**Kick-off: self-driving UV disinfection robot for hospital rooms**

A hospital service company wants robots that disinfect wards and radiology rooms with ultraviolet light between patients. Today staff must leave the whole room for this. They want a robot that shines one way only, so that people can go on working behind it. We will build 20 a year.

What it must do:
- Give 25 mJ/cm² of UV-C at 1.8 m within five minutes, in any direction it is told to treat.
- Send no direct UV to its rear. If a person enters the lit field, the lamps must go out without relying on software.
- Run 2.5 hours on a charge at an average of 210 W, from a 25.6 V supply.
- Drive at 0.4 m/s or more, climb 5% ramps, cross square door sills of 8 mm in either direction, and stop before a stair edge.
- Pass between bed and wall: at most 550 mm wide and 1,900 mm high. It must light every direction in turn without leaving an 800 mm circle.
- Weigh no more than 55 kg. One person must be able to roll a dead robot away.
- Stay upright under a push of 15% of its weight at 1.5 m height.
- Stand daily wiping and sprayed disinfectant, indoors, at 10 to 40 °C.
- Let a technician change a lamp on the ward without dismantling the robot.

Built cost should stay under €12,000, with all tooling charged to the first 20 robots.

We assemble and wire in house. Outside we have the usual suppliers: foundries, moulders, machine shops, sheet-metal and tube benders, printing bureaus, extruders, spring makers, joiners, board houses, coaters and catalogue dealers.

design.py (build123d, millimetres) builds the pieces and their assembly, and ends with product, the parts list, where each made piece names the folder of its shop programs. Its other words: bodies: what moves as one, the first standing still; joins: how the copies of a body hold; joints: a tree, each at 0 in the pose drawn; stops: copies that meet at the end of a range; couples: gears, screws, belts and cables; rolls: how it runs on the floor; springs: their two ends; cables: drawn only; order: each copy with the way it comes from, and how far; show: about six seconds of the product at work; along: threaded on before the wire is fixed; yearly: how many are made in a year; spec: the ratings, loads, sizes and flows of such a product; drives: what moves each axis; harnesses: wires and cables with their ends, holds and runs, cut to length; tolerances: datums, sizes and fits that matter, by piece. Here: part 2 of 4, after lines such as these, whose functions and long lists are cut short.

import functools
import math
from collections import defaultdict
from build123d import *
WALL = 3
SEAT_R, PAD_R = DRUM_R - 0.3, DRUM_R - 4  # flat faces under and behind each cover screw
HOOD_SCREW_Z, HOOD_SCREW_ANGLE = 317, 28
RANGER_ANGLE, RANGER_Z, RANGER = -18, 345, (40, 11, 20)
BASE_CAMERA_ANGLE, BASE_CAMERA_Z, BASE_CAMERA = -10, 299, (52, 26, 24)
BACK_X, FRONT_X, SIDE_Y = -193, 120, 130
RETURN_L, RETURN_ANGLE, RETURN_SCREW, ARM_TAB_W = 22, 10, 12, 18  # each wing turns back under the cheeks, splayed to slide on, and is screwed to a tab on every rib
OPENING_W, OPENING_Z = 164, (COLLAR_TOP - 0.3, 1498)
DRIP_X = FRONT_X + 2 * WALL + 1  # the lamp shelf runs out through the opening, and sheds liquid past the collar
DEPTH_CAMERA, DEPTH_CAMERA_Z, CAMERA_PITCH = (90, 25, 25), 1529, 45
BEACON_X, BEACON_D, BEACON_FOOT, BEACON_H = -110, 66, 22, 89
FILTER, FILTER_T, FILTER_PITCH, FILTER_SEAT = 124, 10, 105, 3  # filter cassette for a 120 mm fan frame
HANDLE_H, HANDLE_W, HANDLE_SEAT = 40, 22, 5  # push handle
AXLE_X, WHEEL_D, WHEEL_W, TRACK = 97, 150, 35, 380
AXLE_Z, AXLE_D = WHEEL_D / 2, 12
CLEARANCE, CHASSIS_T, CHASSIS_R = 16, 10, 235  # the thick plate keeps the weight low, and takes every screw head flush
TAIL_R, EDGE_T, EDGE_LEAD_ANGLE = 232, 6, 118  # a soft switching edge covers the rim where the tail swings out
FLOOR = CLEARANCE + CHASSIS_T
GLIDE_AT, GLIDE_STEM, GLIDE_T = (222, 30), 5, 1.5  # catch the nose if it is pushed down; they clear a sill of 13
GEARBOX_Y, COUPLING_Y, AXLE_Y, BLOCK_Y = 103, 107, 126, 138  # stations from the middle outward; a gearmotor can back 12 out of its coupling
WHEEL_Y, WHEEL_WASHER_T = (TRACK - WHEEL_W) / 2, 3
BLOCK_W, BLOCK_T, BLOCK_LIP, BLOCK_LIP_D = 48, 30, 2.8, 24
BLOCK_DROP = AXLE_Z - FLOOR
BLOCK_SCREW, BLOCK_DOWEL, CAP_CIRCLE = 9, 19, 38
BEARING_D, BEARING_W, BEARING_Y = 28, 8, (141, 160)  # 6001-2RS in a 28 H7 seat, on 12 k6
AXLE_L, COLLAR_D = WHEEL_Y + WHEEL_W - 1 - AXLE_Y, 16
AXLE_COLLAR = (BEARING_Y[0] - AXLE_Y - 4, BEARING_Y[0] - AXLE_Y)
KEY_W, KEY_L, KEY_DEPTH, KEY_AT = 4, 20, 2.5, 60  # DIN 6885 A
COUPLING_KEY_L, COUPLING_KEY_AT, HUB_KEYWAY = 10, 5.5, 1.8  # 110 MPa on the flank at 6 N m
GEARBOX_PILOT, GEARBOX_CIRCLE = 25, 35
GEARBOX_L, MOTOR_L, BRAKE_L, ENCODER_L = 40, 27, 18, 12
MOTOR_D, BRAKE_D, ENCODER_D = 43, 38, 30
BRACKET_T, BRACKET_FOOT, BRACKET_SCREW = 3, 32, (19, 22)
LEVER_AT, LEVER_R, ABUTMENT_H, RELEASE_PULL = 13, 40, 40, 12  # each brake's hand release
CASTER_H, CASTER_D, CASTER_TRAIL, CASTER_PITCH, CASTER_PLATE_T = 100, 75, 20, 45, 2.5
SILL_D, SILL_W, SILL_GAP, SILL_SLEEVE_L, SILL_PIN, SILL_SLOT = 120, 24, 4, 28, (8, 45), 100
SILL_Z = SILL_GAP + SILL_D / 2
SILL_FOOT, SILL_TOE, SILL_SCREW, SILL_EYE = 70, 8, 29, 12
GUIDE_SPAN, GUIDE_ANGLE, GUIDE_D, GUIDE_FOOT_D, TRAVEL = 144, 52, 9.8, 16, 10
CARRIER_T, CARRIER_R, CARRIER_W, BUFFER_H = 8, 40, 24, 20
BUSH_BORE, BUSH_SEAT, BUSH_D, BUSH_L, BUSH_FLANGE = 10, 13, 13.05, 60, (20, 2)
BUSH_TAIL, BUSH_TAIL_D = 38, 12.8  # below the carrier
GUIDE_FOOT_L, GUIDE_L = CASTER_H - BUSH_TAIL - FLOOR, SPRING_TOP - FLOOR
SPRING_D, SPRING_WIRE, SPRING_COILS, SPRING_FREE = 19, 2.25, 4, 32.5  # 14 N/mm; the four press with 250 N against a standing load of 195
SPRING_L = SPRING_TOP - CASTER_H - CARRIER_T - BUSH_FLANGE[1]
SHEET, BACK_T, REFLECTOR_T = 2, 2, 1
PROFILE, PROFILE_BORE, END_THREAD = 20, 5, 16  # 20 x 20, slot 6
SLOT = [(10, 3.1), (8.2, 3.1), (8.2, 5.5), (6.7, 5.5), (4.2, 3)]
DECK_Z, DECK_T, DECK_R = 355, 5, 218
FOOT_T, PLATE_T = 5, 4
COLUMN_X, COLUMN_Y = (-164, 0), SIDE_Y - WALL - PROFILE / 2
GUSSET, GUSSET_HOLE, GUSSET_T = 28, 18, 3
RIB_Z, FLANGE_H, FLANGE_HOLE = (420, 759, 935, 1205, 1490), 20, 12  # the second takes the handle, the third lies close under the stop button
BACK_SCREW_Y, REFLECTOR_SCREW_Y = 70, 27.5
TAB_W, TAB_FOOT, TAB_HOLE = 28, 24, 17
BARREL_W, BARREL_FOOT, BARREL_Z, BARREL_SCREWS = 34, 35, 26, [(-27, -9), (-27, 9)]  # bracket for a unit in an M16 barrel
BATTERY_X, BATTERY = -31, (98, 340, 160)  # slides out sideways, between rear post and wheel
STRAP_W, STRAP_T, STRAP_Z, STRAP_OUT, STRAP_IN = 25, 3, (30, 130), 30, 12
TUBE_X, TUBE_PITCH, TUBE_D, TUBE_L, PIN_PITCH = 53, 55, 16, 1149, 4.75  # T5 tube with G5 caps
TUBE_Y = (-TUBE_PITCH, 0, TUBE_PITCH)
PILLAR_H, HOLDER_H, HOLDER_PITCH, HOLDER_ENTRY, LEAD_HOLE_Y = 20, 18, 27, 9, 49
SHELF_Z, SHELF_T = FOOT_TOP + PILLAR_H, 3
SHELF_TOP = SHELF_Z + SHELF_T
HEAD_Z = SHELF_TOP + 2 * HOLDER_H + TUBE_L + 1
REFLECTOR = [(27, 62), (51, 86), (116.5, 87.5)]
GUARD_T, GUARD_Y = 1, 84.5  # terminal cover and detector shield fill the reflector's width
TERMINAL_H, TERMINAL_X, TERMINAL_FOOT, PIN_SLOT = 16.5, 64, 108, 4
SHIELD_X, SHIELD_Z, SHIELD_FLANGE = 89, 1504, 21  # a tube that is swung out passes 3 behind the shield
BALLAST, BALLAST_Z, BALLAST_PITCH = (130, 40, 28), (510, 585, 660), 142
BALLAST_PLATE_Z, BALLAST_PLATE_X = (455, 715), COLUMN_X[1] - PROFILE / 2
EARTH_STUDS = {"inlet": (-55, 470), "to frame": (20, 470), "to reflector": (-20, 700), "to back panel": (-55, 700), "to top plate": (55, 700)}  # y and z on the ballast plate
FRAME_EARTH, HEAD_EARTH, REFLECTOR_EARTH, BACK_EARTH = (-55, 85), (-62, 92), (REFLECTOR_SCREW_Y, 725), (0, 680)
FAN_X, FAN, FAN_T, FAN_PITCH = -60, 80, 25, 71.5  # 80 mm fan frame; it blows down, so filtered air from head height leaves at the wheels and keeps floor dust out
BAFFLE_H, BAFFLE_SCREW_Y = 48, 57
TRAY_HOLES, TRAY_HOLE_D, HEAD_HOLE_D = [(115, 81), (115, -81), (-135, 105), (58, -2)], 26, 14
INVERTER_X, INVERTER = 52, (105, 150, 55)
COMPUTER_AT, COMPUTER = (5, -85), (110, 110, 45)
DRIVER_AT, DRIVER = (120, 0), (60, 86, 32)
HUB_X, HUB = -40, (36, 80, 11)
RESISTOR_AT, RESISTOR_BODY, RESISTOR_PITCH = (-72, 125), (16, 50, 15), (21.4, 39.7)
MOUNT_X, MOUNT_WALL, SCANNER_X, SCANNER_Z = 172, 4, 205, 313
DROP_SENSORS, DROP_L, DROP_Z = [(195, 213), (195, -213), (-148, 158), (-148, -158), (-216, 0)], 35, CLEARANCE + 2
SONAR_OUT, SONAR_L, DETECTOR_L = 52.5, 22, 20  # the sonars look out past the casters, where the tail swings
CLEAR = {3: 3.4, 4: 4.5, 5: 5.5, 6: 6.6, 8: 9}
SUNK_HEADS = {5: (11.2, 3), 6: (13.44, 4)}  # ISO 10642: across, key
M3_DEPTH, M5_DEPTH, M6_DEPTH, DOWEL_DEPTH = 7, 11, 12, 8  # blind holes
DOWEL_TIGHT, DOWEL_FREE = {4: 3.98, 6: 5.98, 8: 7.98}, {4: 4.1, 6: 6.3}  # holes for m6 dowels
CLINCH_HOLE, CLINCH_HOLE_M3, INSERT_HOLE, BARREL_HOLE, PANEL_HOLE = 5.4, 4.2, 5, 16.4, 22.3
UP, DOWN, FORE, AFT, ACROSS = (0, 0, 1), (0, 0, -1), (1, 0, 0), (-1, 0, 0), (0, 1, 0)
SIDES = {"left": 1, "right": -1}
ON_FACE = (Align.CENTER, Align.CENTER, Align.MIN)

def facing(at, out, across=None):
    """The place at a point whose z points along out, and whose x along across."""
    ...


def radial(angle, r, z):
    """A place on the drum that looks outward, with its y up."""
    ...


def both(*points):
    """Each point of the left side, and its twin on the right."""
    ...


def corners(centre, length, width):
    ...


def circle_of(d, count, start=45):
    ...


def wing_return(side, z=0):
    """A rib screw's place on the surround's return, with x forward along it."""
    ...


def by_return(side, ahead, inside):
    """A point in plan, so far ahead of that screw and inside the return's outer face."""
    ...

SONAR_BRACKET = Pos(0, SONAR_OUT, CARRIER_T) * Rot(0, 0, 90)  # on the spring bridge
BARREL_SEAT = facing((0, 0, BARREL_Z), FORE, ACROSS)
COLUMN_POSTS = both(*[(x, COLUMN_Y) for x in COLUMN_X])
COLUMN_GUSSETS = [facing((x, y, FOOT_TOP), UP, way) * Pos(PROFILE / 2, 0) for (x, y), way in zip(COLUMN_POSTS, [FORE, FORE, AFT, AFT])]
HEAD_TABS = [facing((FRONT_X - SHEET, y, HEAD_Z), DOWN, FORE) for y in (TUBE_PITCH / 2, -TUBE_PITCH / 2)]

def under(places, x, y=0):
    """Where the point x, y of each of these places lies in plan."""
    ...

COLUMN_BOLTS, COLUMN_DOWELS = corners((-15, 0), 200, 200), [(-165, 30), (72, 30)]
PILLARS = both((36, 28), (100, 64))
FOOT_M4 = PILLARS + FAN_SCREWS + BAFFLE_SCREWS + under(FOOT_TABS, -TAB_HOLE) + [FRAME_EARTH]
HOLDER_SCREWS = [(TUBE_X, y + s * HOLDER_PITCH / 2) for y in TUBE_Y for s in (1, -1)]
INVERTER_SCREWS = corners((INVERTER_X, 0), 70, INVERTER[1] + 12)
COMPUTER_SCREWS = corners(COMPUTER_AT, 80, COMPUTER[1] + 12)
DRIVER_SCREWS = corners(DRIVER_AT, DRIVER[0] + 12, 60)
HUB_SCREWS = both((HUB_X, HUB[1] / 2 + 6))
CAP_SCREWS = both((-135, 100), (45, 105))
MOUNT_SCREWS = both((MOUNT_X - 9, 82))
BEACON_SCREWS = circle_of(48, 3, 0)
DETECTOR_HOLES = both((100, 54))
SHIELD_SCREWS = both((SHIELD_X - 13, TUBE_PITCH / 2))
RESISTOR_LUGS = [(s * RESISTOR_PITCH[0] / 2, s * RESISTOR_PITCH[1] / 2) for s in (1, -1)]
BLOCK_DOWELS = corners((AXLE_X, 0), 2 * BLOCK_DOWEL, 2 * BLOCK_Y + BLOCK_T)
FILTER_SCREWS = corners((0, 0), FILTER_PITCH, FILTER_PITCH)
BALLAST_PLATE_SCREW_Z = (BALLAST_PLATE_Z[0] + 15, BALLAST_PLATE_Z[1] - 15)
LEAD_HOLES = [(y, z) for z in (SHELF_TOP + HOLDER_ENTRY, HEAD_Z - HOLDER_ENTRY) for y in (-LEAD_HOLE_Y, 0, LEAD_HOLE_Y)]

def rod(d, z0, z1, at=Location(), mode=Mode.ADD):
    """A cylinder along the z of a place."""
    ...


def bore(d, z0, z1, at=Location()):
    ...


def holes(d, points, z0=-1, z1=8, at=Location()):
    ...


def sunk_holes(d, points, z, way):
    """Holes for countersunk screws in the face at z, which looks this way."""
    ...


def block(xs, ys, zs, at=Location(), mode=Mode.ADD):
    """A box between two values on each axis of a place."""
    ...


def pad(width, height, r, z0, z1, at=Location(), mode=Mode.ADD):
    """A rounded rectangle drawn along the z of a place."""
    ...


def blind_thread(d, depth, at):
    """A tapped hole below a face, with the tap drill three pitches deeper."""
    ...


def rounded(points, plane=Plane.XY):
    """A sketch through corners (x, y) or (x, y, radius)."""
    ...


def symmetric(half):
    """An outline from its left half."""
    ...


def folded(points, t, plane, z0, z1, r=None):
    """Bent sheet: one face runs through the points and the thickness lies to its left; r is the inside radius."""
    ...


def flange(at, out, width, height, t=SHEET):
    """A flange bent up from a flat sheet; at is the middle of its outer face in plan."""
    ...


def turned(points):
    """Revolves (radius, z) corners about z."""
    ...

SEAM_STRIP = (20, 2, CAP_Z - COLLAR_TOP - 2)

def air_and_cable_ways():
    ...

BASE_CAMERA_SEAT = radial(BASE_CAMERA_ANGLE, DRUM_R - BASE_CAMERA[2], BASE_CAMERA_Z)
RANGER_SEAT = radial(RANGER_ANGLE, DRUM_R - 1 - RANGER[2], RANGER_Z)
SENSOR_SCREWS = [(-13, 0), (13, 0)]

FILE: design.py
def make_sensor_mount():
    """Hangs under the deck, and carries scanner, base camera, range sensor and the hood."""
    low = BASE_CAMERA_Z - 16
    seats = [(BASE_CAMERA_SEAT, 20), (RANGER_SEAT, 16)]
    with BuildPart() as mount:
        block((MOUNT_X, MOUNT_X + MOUNT_WALL), (-104, 104), (low, DECK_Z))
        for seat, height in seats:
            pad(42, height, 3, -45, 0, seat)
        for s in SIDES.values():
            rod(12, 180, PAD_R, radial(s * HOOD_SCREW_ANGLE, 0, HOOD_SCREW_Z))
            bore(INSERT_HOLE, PAD_R - 8, PAD_R, radial(s * HOOD_SCREW_ANGLE, 0, HOOD_SCREW_Z))
        split(bisect_by=Plane.YZ.offset(MOUNT_X))
        for seat, height in seats:
            pad(36, height - 6, 2, -55, -4, seat, Mode.SUBTRACT)
            holes(CLEAR[3], SENSOR_SCREWS, -5, 1, seat)
            pad(15, 9, 2, -5, 1, seat, Mode.SUBTRACT)
        block((MOUNT_X, SCANNER_X + 18), (-7, 19), (SCANNER_Z - 4, SCANNER_Z))  # the scanner's shelf and its web
        extrude(rounded([(MOUNT_X + 1, low), (SCANNER_X + 14, SCANNER_Z - 3), (MOUNT_X + 1, SCANNER_Z - 3)], Plane.XZ.offset(-14)), 4)
        holes(CLEAR[3], SENSOR_SCREWS, -5, 1, Pos(SCANNER_X, 0, SCANNER_Z))
        pad(22, 13, 3, -1, 5, facing((MOUNT_X, 0, SCANNER_Z + 9), FORE, (0, 1, 0)), Mode.SUBTRACT)
        block((MOUNT_X - 17, MOUNT_X + 1), (-90, 90), (DECK_Z - MOUNT_WALL, DECK_Z))
        for x, y in MOUNT_SCREWS:
            block((x - 6, MOUNT_X + 1), (y - 6, y + 6), (DECK_Z - 8, DECK_Z))
        holes(INSERT_HOLE, MOUNT_SCREWS, DECK_Z - 9, DECK_Z + 1)
    return mount.part


# ================================================================ wheel drive and caster springing
def make_bearing_block():
    """The bore runs along z; the foot is the face toward +y."""
    with BuildPart() as housing:
        with BuildSketch():
            Circle(BLOCK_W / 2)
            Rectangle(BLOCK_W, BLOCK_DROP, align=(Align.CENTER, Align.MIN))
        extrude(amount=BLOCK_T)
        with Locations((0, 0, BLOCK_T)):
            CounterBoreHole(BLOCK_LIP_D / 2, BEARING_D / 2, BLOCK_T - BLOCK_LIP)
        chamfer(housing.faces().sort_by(Axis.Z)[-1].inner_wires()[0].edges(), 0.5)
        for x, y in circle_of(CAP_CIRCLE, 4):
            blind_thread(3, M3_DEPTH, Pos(x, y, BLOCK_T))
        for s in (1, -1):
            blind_thread(6, M6_DEPTH, facing((s * BLOCK_SCREW, BLOCK_DROP, BLOCK_T / 2), (0, 1, 0)))
            dowel = facing((s * BLOCK_DOWEL, BLOCK_DROP, BLOCK_T / 2), (0, 1, 0))
            bore(DOWEL_TIGHT[4], -DOWEL_DEPTH, 0, dowel)
            bore(3.8, -DOWEL_DEPTH - 1, 0, dowel)
    return housing.part


def make_bearing_cap():
    with BuildPart() as cap:
        rod(BLOCK_W, 0, SHEET)
        bore(BLOCK_LIP_D - 3, 0, SHEET)
        holes(CLEAR[3], circle_of(CAP_CIRCLE, 4))
    return cap.part


def keyway(z0, z1):
    """A round-ended keyway in the -y side of a shaft of the axle's size."""
    with BuildSketch(Plane.XZ.offset(AXLE_D / 2 - KEY_DEPTH)) as slot:
        with Locations((0, (z0 + z1) / 2)):
            SlotOverall(z1 - z0, KEY_W, rotation=90)
    extrude(slot.sketch, KEY_W, mode=Mode.SUBTRACT)


AXLE_KEYWAYS = {"wheel": (KEY_AT - KEY_L / 2, KEY_AT + KEY_L / 2), "coupling": (-KEY_W, COUPLING_KEY_AT + COUPLING_KEY_L / 2)}


def make_axle():
    r, collar = AXLE_D / 2, COLLAR_D / 2
    with BuildPart() as axle:
        turned([(0, 0), (r - 0.5, 0), (r, 0.5), (r, AXLE_COLLAR[0]), (collar, AXLE_COLLAR[0]), (collar, AXLE_COLLAR[1]), (r, AXLE_COLLAR[1]), (r, AXLE_L - 0.5), (r - 0.5, AXLE_L), (0, AXLE_L)])
        blind_thread(5, M5_DEPTH, Pos(0, 0, AXLE_L))
        for ends in AXLE_KEYWAYS.values():
            keyway(*ends)
    return axle.part


SPACERS = {  # outside, bore, length
    "outer": (BEARING_D - 0.2, BLOCK_LIP_D, BEARING_Y[1] - BEARING_Y[0] - BEARING_W),
    "inner": (COLLAR_D, AXLE_D + 0.2, BEARING_Y[1] - BEARING_Y[0] - BEARING_W),
    "wheel": (COLLAR_D, AXLE_D + 0.2, WHEEL_Y - BEARING_Y[1] - BEARING_W),
}


def sleeve(outside, inside, length):
    with BuildPart() as ring:
        with BuildSketch():
            Circle(outside / 2)
            Circle(inside / 2, mode=Mode.SUBTRACT)
        extrude(amount=length)
    return ring.part


def make_outer_spacer():
    return sleeve(*SPACERS["outer"])


def make_inner_spacer():
    return sleeve(*SPACERS["inner"])


def make_wheel_spacer():
    return sleeve(*SPACERS["wheel"])


def make_motor_bracket():
    """The gearbox seats on z = 0; the foot lies toward +y."""
    with BuildPart() as bracket:
        folded([(-24, 0), (BLOCK_DROP, 0), (BLOCK_DROP, BRACKET_FOOT)], BRACKET_T, Plane.YZ, -27, 27)
        holes(GEARBOX_PILOT + 0.3, [(0, 0)])
        holes(CLEAR[4], circle_of(GEARBOX_CIRCLE, 4))
        for s in (1, -1):
            bore(CLEAR[5] + 0.3, -4, 1, facing((s * BRACKET_SCREW[0], BLOCK_DROP, BRACKET_SCREW[1]), (0, 1, 0)))
    return bracket.part


GUIDES = [(-GUIDE_SPAN / 2, 0), (GUIDE_SPAN / 2, 0)]
CASTER_SCREWS = corners((0, 0), CASTER_PITCH, CASTER_PITCH)


def guide_plate():
    """The outline that carrier and spring bridge share."""
    with BuildSketch() as plan:
        SlotCenterToCenter(GUIDE_SPAN, CARRIER_W)
        Circle(CARRIER_R)
        fillet([v for v in plan.vertices() if abs(v.X) < CARRIER_R and abs(abs(v.Y) - CARRIER_W / 2) < 0.01], 10)
    extrude(plan.sketch, CARRIER_T)


def make_caster_carrier():
    with BuildPart() as carrier:
        guide_plate()
        holes(BUSH_SEAT, GUIDES)
        holes(5, CASTER_SCREWS)
    return carrier.part


def make_spring_bridge():
    with BuildPart() as bridge:
        guide_plate()
        sunk_holes(5, GUIDES, CARRIER_T, UP)
        holes(6, [(0, 0)])
        holes(4, BARREL_SCREWS, -CARRIER_T, 0, SONAR_BRACKET)
    return bridge.part


def make_guide_post():
    foot, r, step, top = GUIDE_FOOT_D / 2, GUIDE_D / 2, GUIDE_FOOT_L, GUIDE_L
    with BuildPart() as guide:
        turned([(0, 0), (foot - 0.5, 0), (foot, 0.5), (foot, step), (r, step), (r, top - 0.5), (r - 0.5, top), (0, top)])
        blind_thread(5, M5_DEPTH, Pos(0, 0, top))
        blind_thread(5, M5_DEPTH, Rot(180, 0, 0))
    return guide.part


def make_guide_bush():
    """z = 0 is the carrier's underside; the tail passes freely through the seat."""
    r, inner, rim, seat = BUSH_D / 2, BUSH_BORE / 2, BUSH_FLANGE[0] / 2, CARRIER_T + BUSH_FLANGE[1]
    thin, top = BUSH_TAIL_D / 2, BUSH_L - BUSH_TAIL
    with BuildPart() as bush:
        turned([(inner, -BUSH_TAIL), (thin - 0.2, -BUSH_TAIL), (thin, 0.2 - BUSH_TAIL), (thin, -0.5), (r, 0), (r, CARRIER_T), (rim, CARRIER_T), (rim, seat),
                (r, seat), (r, top - 0.4), (r - 0.4, top), (inner, top)])
    return bush.part


def make_caster_spring():
    return sleeve(SPRING_D, SPRING_D - 2 * SPRING_WIRE, SPRING_L)


def make_sill_wheel_bracket():
    """The pin runs along z; the foot is the edge toward -y."""
    foot, half = FLOOR - SILL_Z, SILL_FOOT / 2
    side = [(half, foot), (half, foot + SILL_TOE, 1), (SILL_SCREW - 9, foot + SILL_TOE, 4), (SILL_EYE - 2, SILL_EYE, 9)]
    with BuildPart() as bracket:
        extrude(rounded(side + [(-p[0], *p[1:]) for p in reversed(side)]), CARRIER_T)
        holes(DOWEL_TIGHT[8], [(0, 0)])
        for s in (1, -1):
            bore(CLEAR[4], 0, SILL_TOE, facing((s * SILL_SCREW, foot, CARRIER_T / 2), ACROSS))
    return bracket.part


# ================================================================ column frame and lamp cavity
def column_plate(t):
    edge = SIDE_Y - WALL
    extrude(rounded(symmetric([(FRONT_X - 3, 88, 2), (88, 117, 20), (58, edge, 20), (COLUMN_X[0] - 14, edge, 3)])), t)
    holes(CLEAR[6], COLUMN_POSTS)


def make_foot_plate():
    with BuildPart() as plate:
        column_plate(FOOT_T)
        air_and_cable_ways()
        holes(CLEAR[8], COLUMN_BOLTS)
        holes(DOWEL_FREE[6], COLUMN_DOWELS[:1])
        with BuildSketch():
            with Locations(COLUMN_DOWELS[1]):
                SlotOverall(9, DOWEL_FREE[6])
        extrude(amount=FOOT_T, mode=Mode.SUBTRACT)
        holes(5, under(COLUMN_GUSSETS, GUSSET_HOLE))
        holes(4, FOOT_M4)
    return plate.part


def make_top_plate():
    with BuildPart() as plate:
        column_plate(PLATE_T)
        pad(80, 160, 15, 0, PLATE_T, Pos(-122, 0), Mode.SUBTRACT)
        holes(HEAD_HOLE_D, DETECTOR_HOLES)
        holes(CLEAR[3], SHIELD_SCREWS)
        holes(4, CAP_SCREWS + under(HEAD_TABS, -TAB_HOLE) + [HEAD_EARTH])
        holes(3, HOLDER_SCREWS + HUB_SCREWS)
    return plate.part


RIB_BACK, RIB_SIDE = BACK_X + BACK_T, COLUMN_Y - PROFILE / 2


def make_rib():
    """Ties the four posts together; its arms reach round the reflector, back the cheeks and carry the surround."""
    bend, front, neck = 2 * SHEET, REFLECTOR[0][0], COLUMN_X[1] + PROFILE / 2
    edge, arm = RIB_SIDE - bend, SIDE_Y - WALL - SEAM_STRIP[1]
    half, root = ARM_TAB_W / 2, SHEET + bend
    tab = [by_return(1, half, root), by_return(1, -half, root), (*by_return(1, -half, root + 3), 1), (*by_return(1, -half - 3, root + 3), 1), (*by_return(1, -half - 3, -7), 2)]  # its root and relief
    with BuildPart() as rib:
        extrude(rounded(symmetric([(front - bend, 60), (51, 88), (100, 89, 2), *tab, (62, arm), (neck + 3, arm, 2), (neck + 3, edge - 3, 1), (neck, edge - 3, 1), (neck, edge), (RIB_BACK + bend, edge, 3)])), SHEET)
        pad(172, 170, 15, 0, SHEET, Pos(-84, 0), Mode.SUBTRACT)
        flange((RIB_BACK, 0), AFT, 2 * BACK_SCREW_Y + 40, FLANGE_H)
        flange((front, 0), FORE, 2 * REFLECTOR_SCREW_Y + 30, FLANGE_H)
        for s in SIDES.values():
            flange((sum(COLUMN_X) / 2, s * RIB_SIDE), (0, s, 0), COLUMN_X[1] - COLUMN_X[0] + PROFILE, FLANGE_H)
            for x in COLUMN_X:
                bore(CLEAR[5], -3, 1, facing((x, s * RIB_SIDE, FLANGE_HOLE), (0, s, 0)))
            bore(CLINCH_HOLE, -3, 1, facing((RIB_BACK, s * BACK_SCREW_Y, FLANGE_HOLE), AFT))
            bore(CLINCH_HOLE, -3, 1, facing((front, s * REFLECTOR_SCREW_Y, FLANGE_HOLE), FORE))
            flange(by_return(s, 0, SHEET), wing_return(s).z_axis.direction, ARM_TAB_W, FLANGE_H)
            bore(CLINCH_HOLE, -2 * SHEET - 1, 0, wing_return(s, FLANGE_HOLE))
    return rib.part


def make_reflector():
    back = facing((REFLECTOR[0][0], 0, 0), FORE, (0, 1, 0))
    with BuildPart() as trough:
        folded(symmetric(REFLECTOR[::-1]), REFLECTOR_T, Plane.XY, SHELF_TOP + 0.5, HEAD_Z - 0.5, 2)
        holes(CLEAR[5], [(s * REFLECTOR_SCREW_Y, z + FLANGE_HOLE) for z in RIB_Z for s in (1, -1)], -1, 2, back)
        holes(10, LEAD_HOLES, -1, 2, back)
        holes(CLEAR[4], [REFLECTOR_EARTH], -1, 2, back)
    return trough.part


def make_lamp_shelf():
    sill, behind = OPENING_W / 2 - 0.5, FRONT_X - SHEET - 0.3
    with BuildPart() as shelf:
        extrude(rounded(symmetric([(DRIP_X, sill, 3), (behind, sill), (behind, 89, 1), (50, 89, 2), (24, 63, 2)])), SHELF_T)
        holes(CLEAR[4], PILLARS)
        holes(3, HOLDER_SCREWS)
    return shelf.part


def make_terminal_cover():
    """Shuts in the leads and terminals of the lower holders; the tubes' pins leave forward through its slots. z = 0 is the shelf."""
    back, corner = REFLECTOR[0][0] + REFLECTOR_T + 0.4, REFLECTOR[0][1] - 0.6
    with BuildPart() as cover:
        folded([(back, TERMINAL_H), (TERMINAL_X, TERMINAL_H), (TERMINAL_X, 0), (TERMINAL_FOOT, 0)], GUARD_T, Plane.XZ, -GUARD_Y, GUARD_Y)
        extrude(rounded(symmetric([(FRONT_X, corner + FRONT_X - back), (back, corner)])), HOLDER_H, mode=Mode.INTERSECT)
        holes(18, [(TUBE_X, y) for y in TUBE_Y], 0, HOLDER_H)
        for y in TUBE_Y:
            block((TUBE_X, TERMINAL_X + 2), (y - PIN_SLOT / 2, y + PIN_SLOT / 2), (HOLDER_H - 8.5, HOLDER_H), mode=Mode.SUBTRACT)
        holes(CLEAR[4], PILLARS[2:])
    return cover.part


def make_detector_shield():
    """With top plate, reflector and surround it boxes in the detectors' barrels and plugs, away from the tubes' light and heat."""
    top = HEAD_Z - GUARD_T
    with BuildPart() as shield:
        folded([(SHIELD_X - SHIELD_FLANGE, top), (SHIELD_X, top), (SHIELD_X, SHIELD_Z), (FRONT_X - SHEET - 0.3, SHIELD_Z)], GUARD_T, Plane.XZ, -GUARD_Y - 0.5, GUARD_Y + 0.5)
        holes(CLINCH_HOLE_M3, SHIELD_SCREWS, top, HEAD_Z)
    return shield.part


def make_ballast_plate():
    """Its x is the robot's -y and its y the height; the ballasts stand on its upper face."""
    with BuildPart() as plate:
        pad(2 * COLUMN_Y + 16, BALLAST_PLATE_Z[1] - BALLAST_PLATE_Z[0], 4, 0, SHEET, Pos(0, sum(BALLAST_PLATE_Z) / 2))
        holes(CLEAR[5], [(s * COLUMN_Y, z) for z in BALLAST_PLATE_SCREW_Z for s in (1, -1)])
        holes(CLINCH_HOLE, BALLAST_NUTS)
    return plate.part


BALLAST_SCREWS = [(s * BALLAST_PITCH / 2, z) for z in BALLAST_Z for s in (1, -1)]
BALLAST_NUTS = BALLAST_SCREWS + [(-y, z) for y, z in EARTH_STUDS.values()]


def make_light_baffle():
    half, foot = FAN / 2 + 3, BAFFLE_SCREW_Y + 8
    with BuildPart() as baffle:
        folded([(-foot, 0), (-half, 0), (-half, BAFFLE_H), (half, BAFFLE_H), (half, 0), (foot, 0)], SHEET, Plane.YZ, -FAN / 2, FAN / 2)
        holes(CLEAR[5], both((0, BAFFLE_SCREW_Y)))
    return baffle.part

def make_gearbox():
    """Two-stage planetary; pilot 25, four M4 on a 35 circle, and a keyed shaft of 12."""
    with BuildPart() as case:
        turned([(6.05, 2), (GEARBOX_PILOT / 2, 2), (GEARBOX_PILOT / 2, 0), (20.5, 0), (21, -0.5), (21, -GEARBOX_L), (5, -GEARBOX_L), (5, -36), (17, -36), (17, -10), (6.05, -10)])
        holes(4, circle_of(GEARBOX_CIRCLE, 4), -8, 0)
    return case.part


def make_gearbox_output():
    with BuildPart() as carrier:
        turned([(0, 15), (5.5, 15), (6, 14.5), (6, -10.1), (16.5, -10.1), (16.5, -35.9), (4.5, -35.9), (4.5, -25), (0, -25)])
        keyway(COUPLING_Y - GEARBOX_Y, COUPLING_Y - GEARBOX_Y + COUPLING_KEY_L)
    return carrier.part


def make_motor():
    with BuildPart() as stator:
        rod(MOTOR_D, -MOTOR_L, 0)
        chamfer(stator.edges().filter_by(GeomType.CIRCLE), 0.8)
        bore(25, 3 - MOTOR_L, -3)
        bore(4.1, -MOTOR_L, 0)
    return stator.part


def make_motor_rotor():
    """With the sun pinion at its nose, and a tail through brake and encoder."""
    with BuildPart() as rotor:
        rod(4, 3 - MOTOR_L - BRAKE_L - ENCODER_L, 5)
        rod(24, 3.1 - MOTOR_L, -3.1)
        rod(8, 4, 14)
    return rotor.part


ABUTMENT = facing((-LEVER_R, -ABUTMENT_H, -LEVER_AT), (0, -1, 0), FORE)


def make_brake():
    with BuildPart() as brake:
        r = BRAKE_D / 2
        turned([(2.2, 0), (r, 0), (r, 2 - LEVER_AT), (r - 2, 2 - LEVER_AT), (r - 2, -2 - LEVER_AT), (r, -2 - LEVER_AT), (r, -BRAKE_L), (2.2, -BRAKE_L)])
        arm = [(-15, -3), (-LEVER_R - 6, 5 - ABUTMENT_H), (-LEVER_R - 6, -ABUTMENT_H), (8 - LEVER_R, -ABUTMENT_H), (-4, -15)]
        extrude(rounded(arm, Plane.XY.offset(-BRAKE_L)), 2)  # it carries the seat of the cable's sheath
        block((-6, 6), (LEVER_AT - BRAKE_L, 6), (-3, 0), ABUTMENT)
        bore(5, -4, 1, ABUTMENT)
    return brake.part


def make_brake_lever():
    """A cam ring that lifts the armature, and opens the switch in the coil's lead; the brake's spring turns it back."""
    with BuildPart() as lever:
        with BuildSketch(Plane.XY.offset(-LEVER_AT)):
            Circle(BRAKE_D / 2 + 2)
            with Locations((-LEVER_R / 2, 0)):
                SlotCenterToCenter(LEVER_R, 9)
            Circle(BRAKE_D / 2 - 1.95, mode=Mode.SUBTRACT)
        extrude(amount=1.9, both=True)
    return lever.part


SLEEVE_L, SHEATH_Y = 50, 3


def make_release_sleeve():
    with BuildPart() as body:
        turned([(0, -SLEEVE_L), (8, -SLEEVE_L), (8, 0), (11, 0), (11, 4), (4.05, 4), (4.05, -20), (5.55, -20), (5.55, -26 - RELEASE_PULL), (0, -26 - RELEASE_PULL)])
    return body.part


def make_release_knob():
    with BuildPart() as knob:
        turned([(0, -26 - RELEASE_PULL), (5.5, -26 - RELEASE_PULL), (5.5, -20 - RELEASE_PULL), (4, -20 - RELEASE_PULL), (4, 16), (13, 17), (13, 22, 2), (0, 22)])
    return knob.part


CLIP_H = 8


def make_sheath_clip():
    """The sheath runs along x."""
    with BuildPart() as clip:
        pad(19, 19, 2, 0, 1.2)
        block((-4, 4), (-4, 4), (0, CLIP_H + 4))
        bore(5, -5, 5, facing((0, 0, CLIP_H), FORE))
    return clip.part


def make_encoder():
    with BuildPart() as encoder:
        turned([(2.2, 0), (ENCODER_D / 2, 0), (ENCODER_D / 2, -ENCODER_L, 2), (0, -ENCODER_L), (0, 2 - ENCODER_L), (2.2, 2 - ENCODER_L)])
    return encoder.part


COUPLING_D, HUB_L, SET_SCREW_Z, SET_SCREW_L = 25, 10, 5, 5


def jaws(angles, width):
    with Locations(*[Pos(0, 0, HUB_L) * Rot(0, 0, a - width / 2) for a in angles]):
        Cylinder(COUPLING_D / 2, HUB_L, width, align=None)
    bore(13, HUB_L, 2 * HUB_L)


def hub_keyway(length):
    block((-KEY_W / 2, KEY_W / 2), (-AXLE_D / 2 - HUB_KEYWAY, 0), (0, length), mode=Mode.SUBTRACT)


def coupling_hub(angles):
    """The key carries the torque; the set screw on it only keeps the hub in place."""
    with BuildPart() as hub:
        rod(COUPLING_D, 0, HUB_L)
        jaws(angles, 55)
        bore(AXLE_D, 0, HUB_L)
        hub_keyway(2 * HUB_L)
        bore(4, 0, COUPLING_D, facing((0, 0, SET_SCREW_Z), (0, -1, 0)))
    return hub.part


def make_motor_coupling_hub():
    return coupling_hub((0, 180))


def make_axle_coupling_hub():
    return coupling_hub((90, 270))


def make_coupling_spider():
    with BuildPart() as spider:
        jaws((45, 135, 225, 315), 35)
        rod(13, HUB_L + 2.5, 2 * HUB_L - 2.5)
    return spider.part


RIM_R = WHEEL_D / 2 - 10


def make_wheel_hub():
    """Bore 12 H7, keyway 4."""
    with BuildPart() as hub:
        near = [(AXLE_D / 2, 0), (14, 0), (15, 14, 3), (RIM_R - 6, 14, 3), (RIM_R - 5, 0), (RIM_R, 0)]
        turned(near + [(p[0], WHEEL_W - p[1], *p[2:]) for p in reversed(near)])
        holes(22, circle_of(76, 6, 0), 0, WHEEL_W)
        hub_keyway(WHEEL_W)
    return hub.part


def make_tyre():
    with BuildPart() as tyre:
        turned([(RIM_R, 0), (WHEEL_D / 2, 0, 5), (WHEEL_D / 2, WHEEL_W, 5), (RIM_R, WHEEL_W)])
    return tyre.part


def parallel_key(length):
    with BuildPart() as key:
        with BuildSketch():
            SlotOverall(length, KEY_W)
        extrude(amount=KEY_W)
    return key.part


CASTER_AXLE = facing((-CASTER_TRAIL, 0, CASTER_D / 2 - CASTER_H), (0, 1, 0))


def make_caster_plate():
    with BuildPart() as plate:
        pad(58, 58, 6, -CASTER_PLATE_T, 0)
        rod(40, -8, -1)
        rod(10, -16, -1)
        rod(16, -17.1, -15.1)
        holes(CLEAR[5], CASTER_SCREWS, -3, 1)
    return plate.part


def make_caster_fork():
    x, _, z = CASTER_AXLE.position
    with BuildPart() as fork:
        extrude(rounded([(15, -11), (12, -28), (x + 7, z - 9, 7), (x - 10, z - 9, 7), (-19, -11)], Plane.XZ), 15, both=True)
        block((-40, 20), (-13, 13), (-CASTER_H, -15), mode=Mode.SUBTRACT)
        rod(43, -15, -8)
        bore(10.1, -16, -7)
        rod(8, -15, 15, CASTER_AXLE)
    return fork.part


def make_caster_wheel():
    with BuildPart() as wheel:
        near = [(4.05, 12.9), (10, 12.9), (11, 7), (28, 7), (29, 11), (CASTER_D / 2, 11, 5)]
        turned(symmetric(near))
    return wheel.part


def make_sill_wheel():
    half = SILL_W / 2
    with BuildPart() as wheel:
        turned(symmetric([(6.05, half), (16, half), (18, 4), (SILL_D / 2 - 17, 4), (SILL_D / 2 - 15, half), (SILL_D / 2, half, 9)]))
    return wheel.part


def make_contact_edge():
    """Bought straight, and bent round the rim as it is stuck on."""
    with BuildPart() as edge:
        section = [(TAIL_R, 0), (TAIL_R + EDGE_T, 0, 4), (TAIL_R + EDGE_T, CHASSIS_T, 4), (TAIL_R, CHASSIS_T)]
        revolve(rounded(section, Plane.YZ), Axis.Z, 180)
    return edge.part


def make_braking_resistor():
    with BuildPart() as case:
        Box(*RESISTOR_BODY, align=ON_FACE)
        chamfer(case.edges().filter_by(Axis.Y).group_by(Axis.Z)[-1], 3)
        for x, y in RESISTOR_LUGS:
            pad(8, 10, 1, 0, 2, Pos(x, y))
        holes(CLEAR[3], RESISTOR_LUGS, 0, 2)
    return case.part


def make_nose_glide():
    with BuildPart() as glide:
        turned([(0, GLIDE_T), (5, GLIDE_T), (8, 0.3), (8, 0), (GLIDE_STEM / 2, 0), (GLIDE_STEM / 2, -8), (GLIDE_STEM / 2 - 0.5, -9), (0, -9)])
        hexagon(2.5, -0.5, GLIDE_T, Mode.SUBTRACT)
    return glide.part


def make_rubber_buffer():
    with BuildPart() as buffer:
        turned([(0, BUFFER_H), (10, BUFFER_H, 2), (10, 0), (3, 0), (3, -6), (0, -6)])
    return buffer.part


def make_battery():
    strap = make_battery_strap()
    with BuildPart() as pack:
        Box(*BATTERY, align=ON_FACE)
        fillet(pack.edges(), 4)
        add(strap, mode=Mode.SUBTRACT)
        pad(20, 12, 2, -1, 3, BATTERY_SOCKET)
        mouth = BATTERY_SOCKET * Pos(0, 0, 3)  # XT60, female: the live contacts lie sunk in the insulator
        socket(mouth, 16, 8.7, 8)
        pad(13.4, 6.1, 2, -9, 0, mouth)
        holes(3.5, XT60_POLES, -7.5, 0, mouth)
    return pack.part


def make_battery_strap():
    """It comes with the pack: a closed loop, which runs behind the end wall of the case."""
    length, height = STRAP_OUT + STRAP_IN, STRAP_Z[1] - STRAP_Z[0]
    with BuildPart() as strap:
        with BuildSketch(Plane.YZ):
            with Locations(((STRAP_IN - STRAP_OUT - BATTERY[1]) / 2, sum(STRAP_Z) / 2)):
                RectangleRounded(length, height, 8 + STRAP_T)
                RectangleRounded(length - 2 * STRAP_T, height - 2 * STRAP_T, 8, mode=Mode.SUBTRACT)
        extrude(amount=STRAP_W / 2, both=True)
    return strap.part


XT60_POLES = [(-3.6, 0), (3.6, 0)]
BATTERY_SOCKET = facing((-BATTERY[0] / 2, 20, 125), AFT, (0, 1, 0))


def cased_unit(size, screws, centre, hole, fins=0):
    """A case on a 2 mm foot plate with screw holes; fins run along y on its top."""
    spots = [(x - centre[0], y - centre[1]) for x, y in screws]
    pad(*(max(size[k], 2 * max(p[k] for p in spots) + 11) for k in (0, 1)), 3, 0, 2)
    pad(size[0], size[1], 3, 0, size[2])
    holes(hole, spots, -1, 2)
    if fins:
        with Locations((0, 0, size[2])):
            with GridLocations(7, 0, fins, 1):
                Box(4, size[1], 10, mode=Mode.SUBTRACT)


def socket(at, width, height, depth):
    block((-width / 2, width / 2), (-height / 2, height / 2), (-depth, 1), at, Mode.SUBTRACT)


def xt60(at):
    socket(at, 16, 8.7, 8)
    for pole in XT60_POLES:
        rod(3.5, -9, -0.5, at * Pos(pole))


COMPUTER_PORTS = {
    "scanner": facing((COMPUTER[0] / 2, 30, 33), FORE, ACROSS), "camera": facing((COMPUTER[0] / 2, 8, 33), FORE, ACROSS),
    "hub": facing((-COMPUTER[0] / 2, -30, 28), AFT, ACROSS), "supply": facing((-COMPUTER[0] / 2, 0, 28), AFT, ACROSS),
    "serial": facing((0, COMPUTER[1] / 2, 28), ACROSS, FORE),
}
DRIVER_PORTS = {
    **{f"{side} {what}": facing((x, s * DRIVER[1] / 2, 23), (0, s, 0), FORE) for side, s in SIDES.items() for what, x in (("power", -15), ("signal", 7))},
    "supply": facing((-18, 0, DRIVER[2]), UP, ACROSS), "serial": facing((-18, 28, DRIVER[2]), UP, ACROSS),
}
INVERTER_PORTS = {
    "dc": facing((-30, -INVERTER[1] / 2, 32), (0, -1, 0), FORE), "ac": facing((-30, INVERTER[1] / 2, 32), ACROSS, FORE),
    "enable": facing((-INVERTER[0] / 2, -45, 40), AFT, ACROSS),
}
HUB_PORTS = [facing((HUB[0] / 2, y, HUB[2] / 2), FORE, ACROSS) for y in (24, 0, -24)]
HUB_INLETS = [facing((-HUB[0] / 2, y, HUB[2] / 2), AFT, ACROSS) for y in (-25, 20)]


def make_computer():
    with BuildPart() as unit:
        cased_unit(COMPUTER, COMPUTER_SCREWS, COMPUTER_AT, CLEAR[4], 14)
        for name, at in COMPUTER_PORTS.items():
            socket(at, *{"supply": (7.4, 7.4, 6), "serial": (10.3, 6.2, 5)}.get(name, (12.5, 5, 12)))
    return unit.part


def make_motor_driver():
    with BuildPart() as unit:
        cased_unit(DRIVER, DRIVER_SCREWS, DRIVER_AT, CLEAR[4], 3)
        for name, at in DRIVER_PORTS.items():
            socket(at, *{"power": (7.4, 7.4, 6), "signal": (16.4, 7.4, 6), "supply": (10.7, 5.7, 6), "serial": (12.8, 6.2, 5)}[name.split()[-1]])
    return unit.part


def make_inverter():
    with BuildPart() as unit:
        cased_unit(INVERTER, INVERTER_SCREWS, (INVERTER_X, 0), CLEAR[4], 13)
        xt60(INVERTER_PORTS["dc"])
        socket(INVERTER_PORTS["ac"], 10.1, 10.1, 9)
        socket(INVERTER_PORTS["enable"], 7.8, 6.2, 5)
    return unit.part


def make_usb_hub():
    with BuildPart() as unit:
        cased_unit(HUB, HUB_SCREWS, (HUB_X, 0), CLEAR[3])
        for at in HUB_PORTS:
            socket(at, 12.5, 5, 12)
        socket(HUB_INLETS[0], 8.9, 3.2, 6.5)
        socket(HUB_INLETS[1], 7.8, 6.2, 5)
    return unit.part


def make_ballast():
    with BuildPart() as unit:
        cased_unit(BALLAST, [(s * BALLAST_PITCH / 2, 0) for s in (1, -1)], (0, 0), CLEAR[4])
        chamfer(unit.edges().group_by(Axis.Z)[-1], 2)
    return unit.part


def make_drop_sensor():
    with BuildPart() as unit:
        turned([(0, 0.5), (4.5, 0.5), (5, 0), (6, 0.5), (6, DROP_L - 5), (4.5, DROP_L - 5), (4.5, DROP_L), (0, DROP_L)])
    return unit.part


def make_sonar():
    with BuildPart() as unit:
        turned([(0, -SONAR_L), (8, -SONAR_L), (8, 0), (10, 0), (10, 6, 1), (0, 6)])
    return unit.part


def make_air_filter():
    """The louvred front snaps off, to change the mat inside."""
    with BuildPart() as cassette:
        pad(FILTER, FILTER, 8, 0, FILTER_T)
        pad(FILTER - 16, FILTER - 34, 3, 0, FILTER_T - 3, mode=Mode.SUBTRACT)
        with GridLocations(54, 10, 2, 9):
            Box(50, 7, FILTER_T, align=ON_FACE, mode=Mode.SUBTRACT)
        with Locations(*[(x, y, FILTER_T) for x, y in FILTER_SCREWS]):
            CounterBoreHole(CLEAR[4] / 2, 4.5, FILTER_T - FILTER_SEAT)
    return cassette.part


def make_filter_mat():
    with BuildPart() as mat:
        pad(FILTER - 16, FILTER - 34, 3, 0, FILTER_T - 3)
    return mat.part


def make_push_handle():
    with BuildPart() as handle:
        reach = BACK_SCREW_Y + 9
        extrude(rounded([(-reach, 0), (10 - reach, HANDLE_H, 20), (reach - 10, HANDLE_H, 20), (reach, 0)], Plane.XZ), HANDLE_W / 2, both=True)
        extrude(rounded([(22 - reach, 0), (25 - reach, HANDLE_H - 12, 12), (reach - 25, HANDLE_H - 12, 12), (reach - 22, 0)], Plane.XZ), HANDLE_W, both=True, mode=Mode.SUBTRACT)
        fillet([edge for face in handle.faces().filter_by(Plane.XZ) for edge in face.edges() if edge.center().Z > 1], 3)
        with Locations(*[(s * BACK_SCREW_Y, 0, HANDLE_H) for s in (1, -1)]):
            CounterBoreHole(CLEAR[4] / 2 + 0.25, 4.5, HANDLE_H - HANDLE_SEAT)
    return handle.part


def make_fan():
    with BuildPart() as fan:
        pad(FAN, FAN, 4, 0, FAN_T)
        bore(FAN - 4, 0, FAN_T)
        holes(CLEAR[4], corners((0, 0), FAN_PITCH, FAN_PITCH), 0, FAN_T)
        rod(32, 0, FAN_T - 2)
        with PolarLocations(0, 2, 45, 180):
            Box(FAN, 4, 3, align=ON_FACE)
        with Locations((0, 0, 14)):
            with PolarLocations(24.5, 7):
                Box(22, 20, 1.2, rotation=(40, 0, 0))
    return fan.part


def make_laser_scanner():
    with BuildPart() as scanner:
        pad(38, 38, 6, 0, 17)
        turned([(0, 16), (17.5, 16), (17.5, 34, 2), (0, 34)])
        holes(3, SENSOR_SCREWS, 0, 6)
    return scanner.part


def make_base_camera():
    with BuildPart() as camera:
        pad(*BASE_CAMERA[:2], 8, 0, BASE_CAMERA[2])
        fillet(camera.edges().group_by(Axis.Z)[-1], 1.5)
        holes(9, SENSOR_SCREWS, BASE_CAMERA[2] - 0.6, BASE_CAMERA[2])
        holes(3, SENSOR_SCREWS, 0, 6)
        socket(Rot(180, 0, 0), 8.9, 3.2, 6.5)
    return camera.part


def make_range_sensor():
    with BuildPart() as sensor:
        pad(*RANGER[:2], 4, 0, RANGER[2])
        holes(3, SENSOR_SCREWS, 0, 6)
        socket(facing((0, 0, 0), DOWN, FORE), 5.5, 4.7, 3)
    return sensor.part


DEPTH_CAMERA_SCREWS = [(-CAMERA_PITCH / 2, 0), (CAMERA_PITCH / 2, 0)]
DEPTH_CAMERA_PORT = facing((0, DEPTH_CAMERA[1] / 2, 15), ACROSS, FORE)


def make_depth_camera():
    with BuildPart() as camera:
        with BuildSketch():
            SlotOverall(*DEPTH_CAMERA[:2])
        extrude(amount=DEPTH_CAMERA[2])
        fillet(camera.edges().group_by(Axis.Z)[-1], 2)
        holes(3, DEPTH_CAMERA_SCREWS, 0, 6)
        socket(DEPTH_CAMERA_PORT, 8.9, 3.2, 6.5)
    return camera.part


def make_depth_camera_window():
    with BuildPart() as glass:
        with BuildSketch():
            SlotOverall(72, 13)
        extrude(amount=1)
    return glass.part


def make_head_camera():
    with BuildPart() as camera:
        turned([(0, -22), (8, -22), (8, 0), (10.5, 0), (10.5, 9, 2), (5, 9), (4, 7.5), (0, 8.5)])
    return camera.part


def make_motion_detector():
    with BuildPart() as detector:
        turned([(0, -DETECTOR_L), (6, -DETECTOR_L), (6, 0), (7.5, 0), (7.5, 1.5), (5, 1.5), (5, 6.5, 4.5), (0, 6.5)])
        socket(facing((0, 0, -DETECTOR_L), DOWN, FORE), 5.5, 4.7, 3)
    return detector.part


def make_beacon_base():
    with BuildPart() as foot:
        rod(BEACON_D, 0, BEACON_FOOT)
        chamfer(foot.edges().group_by(Axis.Z)[-1], 1)
        holes(4, BEACON_SCREWS, 0, 8)
        rod(24, 1, 60)
        socket(Rot(180, 0, 0), 6.3, 5, 4.5)
    return foot.part


def make_beacon_lamp_dome():
    r, top = BEACON_D / 2 - 1, BEACON_H - BEACON_FOOT
    with BuildPart() as dome:
        turned([(r - 2, 0), (r, 0), (r, top, r - 1), (0, top), (0, top - 2), (r - 2, top - 2, r - 3)])
    return dome.part


def make_uv_lamp():
    with BuildPart() as tube:
        turned([(0, 0), (7.5, 0), (7.5, 12), (TUBE_D / 2, 14), (TUBE_D / 2, TUBE_L - 14), (7.5, TUBE_L - 12), (7.5, TUBE_L), (0, TUBE_L)])
        for s in (1, -1):
            rod(2.4, -7, TUBE_L + 7, Pos(0, s * PIN_PITCH / 2))
    return tube.part


def make_lamp_holder():
    """G5: the pins enter by the slot, and a quarter turn locks them."""
    with BuildPart() as holder:
        pad(18, HOLDER_PITCH + 8, 4, 0, 3)
        rod(17, 0, HOLDER_H)
        bore(PIN_PITCH + 2.45, HOLDER_H - 7.5, HOLDER_H)
        block((0, 10), (-1.4, 1.4), (HOLDER_H - 7.5, HOLDER_H), mode=Mode.SUBTRACT)
        holes(CLEAR[3], both((0, HOLDER_PITCH / 2)), 0, 3)
    return holder.part


SWITCH_L = 28  # of all panel units, behind the panel's face


def make_emergency_stop_button():
    with BuildPart() as button:
        turned([(0, -SWITCH_L), (11, -SWITCH_L), (11, 0), (15, 0), (15, 6), (9, 7), (9, 14), (20, 15), (20, 25, 6), (0, 27)])
    return button.part


def panel_unit(height):
    turned([(0, -SWITCH_L), (11, -SWITCH_L), (11, 0), (14.5, 0), (14.5, height, 1.5), (0, height)])


def make_key_switch():
    with BuildPart() as switch:
        panel_unit(8)
        socket(Pos(0, 0, 8), 2, 9, 6)
    return switch.part


def make_buzzer():
    with BuildPart() as buzzer:
        panel_unit(8)
        holes(2.5, circle_of(12, 6), 4, 8)
    return buzzer.part


def make_main_switch():
    with BuildPart() as switch:
        panel_unit(4)
        pad(7, 24, 3, 3, 11)
    return switch.part


def make_charge_socket():
    with BuildPart() as inlet:
        panel_unit(4)
        bore(17, -10, 4)
        rod(14.5, -11, 3)
        holes(2.5, circle_of(8, 3, 90), -9, 3)
    return inlet.part


def make_gusset():
    with BuildPart() as gusset:
        extrude(rounded([(0, 0), (GUSSET, 0), (GUSSET, GUSSET_T), (GUSSET_T, GUSSET), (0, GUSSET)], Plane.XZ), 9.5, both=True)
        block((GUSSET_T, GUSSET), (-7, 7), (GUSSET_T, GUSSET), mode=Mode.SUBTRACT)
        holes(6, [(GUSSET_HOLE, 0)])
        bore(6, -1, 4, facing((0, 0, GUSSET_HOLE), FORE))
    return gusset.part


def make_tie_mount():
    """The bundle runs along x; the tie passes under the bridge."""
    with BuildPart() as mount:
        pad(19, 19, 2, 0, 1.2)
        block((-4.5, 4.5), (-2.5, 2.5), (0, 4.5))
        block((-2.2, 2.2), (-3, 3), (1.2, 3.2), mode=Mode.SUBTRACT)
    return mount.part


def grommet(hole, grip):
    r = hole / 2
    with BuildPart() as ring:
        turned([(r - 2, -1.5, 0.7), (r + 1, -1.5), (r + 1, 0), (r, 0), (r, grip), (r + 2, grip), (r + 2, grip + 1.5), (r - 2, grip + 1.5, 0.7)])
    return ring.part


# ================================================================ standard parts
BUTTON_HEADS = {3: (5.7, 1.65, 2), 4: (7.6, 2.2, 2.5), 5: (9.5, 2.75, 3), 6: (10.5, 3.3, 4)}  # across, high, key
CAP_HEADS = {4: (7, 4, 3), 5: (8.5, 5, 4), 8: (13, 8, 6)}


def hexagon(flats, z0, z1, mode=Mode.ADD):
    with BuildSketch(Plane.XY.offset(z0)) as outline:
        RegularPolygon(flats / 2, 6, major_radius=False)
    extrude(outline.sketch, z1 - z0, mode=mode)


def shank(d, length):
    return [(0, -length), (0.38 * d, -length), (d / 2, 0.12 * d - length), (d / 2, 0)]


def button_screw(d, length):
    across, high, key = BUTTON_HEADS[d]
    with BuildPart() as screw:
        with BuildSketch(Plane.XZ):
            with BuildLine():
                Polyline((0.62 * key, high), (0, high), *shank(d, length), (across / 2, 0), (across / 2, 0.15 * high))
                RadiusArc((across / 2, 0.15 * high), (0.62 * key, high), -0.6 * across)
            make_face()
        revolve(axis=Axis.Z)
        hexagon(key, 0.35 * high, high, Mode.SUBTRACT)
    return screw.part


def cap_screw(d, length):
    across, high, key = CAP_HEADS[d]
    with BuildPart() as screw:
        turned([*shank(d, length), (across / 2, 0), (across / 2, 0.9 * high), (0.45 * across, high), (0, high)])
        hexagon(key, 0.45 * high, high, Mode.SUBTRACT)
    return screw.part


def sunk_screw(d, length):
    across, key = SUNK_HEADS[d]
    with BuildPart() as screw:
        turned([*shank(d, length)[:-1], (d / 2, (d - across) / 2), (across / 2, 0), (0, 0)])
        hexagon(key, -0.4 * d, 0, Mode.SUBTRACT)
    return screw.part


def set_screw(d, length):
    with BuildPart() as screw:
        turned([*shank(d, length), (0, 0)])
        hexagon(d / 2, -2, 0, Mode.SUBTRACT)
    return screw.part


def nut(d, flats, high, collar=0):
    with BuildPart() as body:
        hexagon(flats, 0, high)
        if collar:
            rod(flats - 1, 0, high + collar)
        bore(d, 0, high + collar)
    return body.part


def slot_nut(d):
    """z = 0 is the profile's face; the slot runs along x. The sprung ball bears on the slot's floor, and keeps the nut where it is put."""
    with BuildPart() as body:
        half = [(2.9, -0.6), (2.9, -1.8), (5.2, -1.8), (5.2, -3.2), (3.2, -5.2)]
        extrude(rounded(half + [(-y, z) for y, z in reversed(half)], Plane.YZ.offset(-5)), 14)
        with Locations((6, 0, SLOT[-1][0] - PROFILE / 2 + 1.5)):
            Sphere(1.5)
        bore(d, -6, 0)
    return body.part


def clinch_nut(d, hole, across, high):
    with BuildPart() as body:
        rod(across, 0, high)
        rod(hole, -0.9, 0)
        bore(d, -0.9, high)
    return body.part


def make_insert():
    with BuildPart() as body:
        rod(INSERT_HOLE, -6, 0)
        bore(4, -6, 0)
    return body.part


def make_pillar():
    with BuildPart() as pillar:
        hexagon(7, 0, PILLAR_H)
        rod(4, -6, 0)
        bore(4, PILLAR_H - 9, PILLAR_H)
    return pillar.part


def dowel(d, length):
    with BuildPart() as pin:
        rod(d, 0, length)
        chamfer(pin.edges().filter_by(GeomType.CIRCLE), d / 10)
    return pin.part


# ================================================================ every copy's place, in the order of assembly
PLACES, BODIES = defaultdict(list), defaultdict(list, frame=["Chassis plate-1"])
ORDER, JOINS, JOINTS, STOPS, COUPLES, DRIVES, SPRINGS, WHEELS = [], [], [], [], [], [], [], []
BENCH = [ORDER]


def copy_of(name, at, body=None):
    PLACES[name].append(at)
    copy = f"{name}-{len(PLACES[name])}"
    if body:
        BODIES[body].append(copy)
    return copy


def direction(way):
    return [round(v, 5) + 0.0 for v in (way.z_axis.direction if isinstance(way, Location) else way)]


def point(at):
    return [round(v, 2) + 0.0 for v in at.position]


def step(copies, way=None, travel=0, **more):
    BENCH[-1].append({"put": copies, **({"from": direction(way), "travel": travel} if travel else {}), **more})
    return copies


def put(name, at, way=None, travel=0, body=None):
    """One copy, and the step that brings it."""
    return step([copy_of(name, at, body)], way, travel)[0]


def fit(name, places, travel=30, way=None, body=None, join=None):
    """Like copies that each come along their own z, or all one way."""
    copies, ways = [], defaultdict(list)
    for at in places:
        copies.append(copy_of(name, at, body))
        ways[tuple(direction(way or at))].append(copies[-1])
    for along, some in ways.items():
        step(some, along, travel)
    JOINS.extend([c, *join] for c in copies if join)
    return copies


def locked(size, head="Button"):
    return f"{head} screw {size}, thread lock"


def begin(group):
    BENCH.append([])
    BENCH[-2].append({"group": group, "steps": BENCH[-1]})


def finish(way=None, travel=0, **more):
    BENCH.pop()
    step(["@" + BENCH[-1][-1]["group"]], way, travel, **more)


def on(points, z, way=UP, at=Location()):
    return [at * facing((x, y, z), way, FORE) for x, y in points]


def post_face(x, y, z, out):
    return facing((x + out[0] * PROFILE / 2, y + out[1] * PROFILE / 2, z), out, UP)


def inward(y):
    return (0, -math.copysign(1, y), 0)


def lifted(places, z):
    return [at * Pos(0, 0, z) for at in places]


def gusset_slots(gussets):
    return [g * facing((0, 0, GUSSET_HOLE), FORE, UP) for g in gussets]


def fit_gussets(gussets):
    fit("Gusset", gussets)
    fit(locked("M5x8"), [g * Pos(GUSSET_HOLE, 0, GUSSET_T) for g in gussets] + lifted(gusset_slots(gussets), GUSSET_T), 14)


def fit_tabs(tabs):
    for at in tabs:
        begin(f"tab {len(PLACES['Cover tab']) + 1}")
        tab = put("Cover tab", at)
        fit("Clinch nut", [at * facing((-SHEET, 0, FLANGE_HOLE), AFT)], 10, join=(tab, "press"))
        finish(at, 25)
    fit(locked("M4x6"), [at * Pos(-TAB_HOLE, 0, SHEET) for at in tabs], 20)


def fit_barrel(at, *names, body=None):
    """A bracket, and the unit in it with its nut; a second piece of the unit moves with the body."""
    put("Barrel bracket", at, at, 20)
    fit(locked("M4x8"), on(BARREL_SCREWS, SHEET, at=at))
    seat = at * BARREL_SEAT
    unit = step([copy_of(name, seat, moves) for name, moves in zip(names, (None, body))], seat, SLEEVE_L + 5)
    fit("Panel nut M16", [seat * facing((0, 0, -SHEET), DOWN)], SLEEVE_L)
    return unit


def fit_bonded(places, screw="Button screw M4x10", washer="Earth locking washer"):
    """Screws whose serrated washers bite through the coat, and so earth the piece."""
    fit(washer, places, 10)
    return fit(screw, lifted(places, 0.5))


def key_place(shaft, z):
    return shaft * facing((0, KEY_DEPTH - AXLE_D / 2, z), (0, -1, 0), UP)


BRAKES = {}


def fit_drive(side):
    hand = Pos(AXLE_X, 0, AXLE_Z) * Rot(0, 0, 90 - 90 * SIDES[side])
    wheel, spin, lever = f"{side} wheel", f"{side} rotor", f"{side} brake lever"
    out, back = (0, SIDES[side], 0), (0, -SIDES[side], 0)

    def station(y):
        return hand * Pos(0, y) * Rot(-90, 0, 0)

    begin(f"{side} drive")
    housing = put("Bearing block", station(BLOCK_Y))
    fit("Dowel 4x12", on([p for p in BLOCK_DOWELS if p[1] * SIDES[side] > 0], FLOOR + DOWEL_DEPTH, DOWN), join=(housing, "press"))
    inner_rings = []
    for y in BEARING_Y:
        inner_rings.append(copy_of("Bearing inner ring", station(y), wheel))
        step([copy_of("Bearing outer ring", station(y)), inner_rings[-1]], out, 35)
        if y == BEARING_Y[0]:
            put("Outer spacer", station(y + BEARING_W), out, 25)
            put("Inner spacer", station(y + BEARING_W), out, 25, wheel)
    put("Bearing cap", station(BLOCK_Y + BLOCK_T), out, 10)
    fit(locked("M3x8"), on(circle_of(CAP_CIRCLE, 4), SHEET, at=station(BLOCK_Y + BLOCK_T)))
    axle = put("Axle", station(AXLE_Y), back, 75, wheel)
    JOINS.extend([inner, axle, "press"] for inner in inner_rings)
    put("Wheel spacer", station(BEARING_Y[1] + BEARING_W), out, 45, wheel)
    put("Key", key_place(station(AXLE_Y), KEY_AT), UP, 25, wheel)
    put("Coupling key", key_place(station(AXLE_Y), COUPLING_KEY_AT), UP, 25, wheel)
    step([copy_of("Wheel hub", station(WHEEL_Y), wheel), copy_of("Tyre", station(WHEEL_Y), wheel)], out, 40)
    WHEELS.append([wheel, BODIES[wheel][-1]])
    put("Wheel washer", station(WHEEL_Y + WHEEL_W), out, 10, wheel)
    put("Wheel screw, thread lock", station(WHEEL_Y + WHEEL_W + WHEEL_WASHER_T), out, 20, wheel)
    put("Axle coupling hub", station(COUPLING_Y + 3 * HUB_L) * Rot(0, 180, 0), back, 15, wheel)
    put("Coupling spider", station(COUPLING_Y), back, 15, wheel)
    begin(f"{side} gearmotor")
    put("Motor bracket", station(GEARBOX_Y))
    motor_y = GEARBOX_Y - GEARBOX_L
    BRAKES[side] = station(motor_y - MOTOR_L)
    _, output, stator, rotor, *_ = step([
        copy_of("Gearbox", station(GEARBOX_Y)), copy_of("Gearbox output", station(GEARBOX_Y), wheel),
        copy_of("Motor", station(motor_y)), copy_of("Motor rotor", station(motor_y), spin),
        copy_of("Brake", BRAKES[side]), copy_of("Brake lever", BRAKES[side], lever), copy_of("Encoder", station(motor_y - MOTOR_L - BRAKE_L))], back, 25)
    fit("Gearbox screw, thread lock", on(circle_of(GEARBOX_CIRCLE, 4), BRACKET_T, at=station(GEARBOX_Y)))
    put("Coupling key", key_place(station(COUPLING_Y), COUPLING_KEY_L / 2), UP, 25, wheel)
    put("Motor coupling hub", station(COUPLING_Y), out, 30, wheel)
    over_key = AXLE_D / 2 - KEY_DEPTH + KEY_W + SET_SCREW_L
    put("Set screw, thread lock", hand * Pos(0, COUPLING_Y + SET_SCREW_Z, over_key), UP, 25, wheel)
    finish(back, HUB_L + 1)
    put("Set screw, thread lock", hand * Pos(0, COUPLING_Y + 3 * HUB_L - SET_SCREW_Z, over_key), UP, 25, wheel)
    finish(UP, 60)
    for name in (wheel, spin):
        JOINTS.append({"name": name, "type": "hinge", "on": "frame", "moves": name, "at": point(station(TRACK / 2 if name == wheel else motor_y)), "axis": [0, 1, 0]})
    COUPLES.append({"follows": spin, "drive": wheel, "ratio": 40, "between": [rotor, output], "unit": True})
    DRIVES.append({"joint": wheel, "by": [stator, rotor], "rated": 2.5, "peak": 6, "speed": 384, "brake": True})  # 0.08 and 0.19 N m (2.1 and 5 A) x 40 x 80%; 0.5 m/s


def fit_caster(name, seat, carrier):
    swivel, wheel, at = f"{name} swivel", f"{name} caster wheel", Pos(seat.position)
    copies = step([copy_of("Caster plate", seat, carrier), copy_of("Caster fork", at, swivel), copy_of("Caster wheel", at * CASTER_AXLE, wheel)], DOWN, 20)
    for screw in on(CASTER_SCREWS, -CASTER_PLATE_T, DOWN, seat):
        aside = 2 * (screw.position - seat.position)
        step([copy_of(locked("M5x12"), screw, carrier)], path=[[0, 0, -14], [round(aside.X), round(aside.Y), 0]])
    JOINTS.append({"name": swivel, "type": "hinge", "on": carrier, "moves": swivel, "at": point(at), "axis": [0, 0, 1]})
    JOINTS.append({"name": wheel, "type": "hinge", "on": swivel, "moves": wheel, "at": point(at * CASTER_AXLE), "axis": [0, 1, 0]})
    return [wheel, copies[-1]]
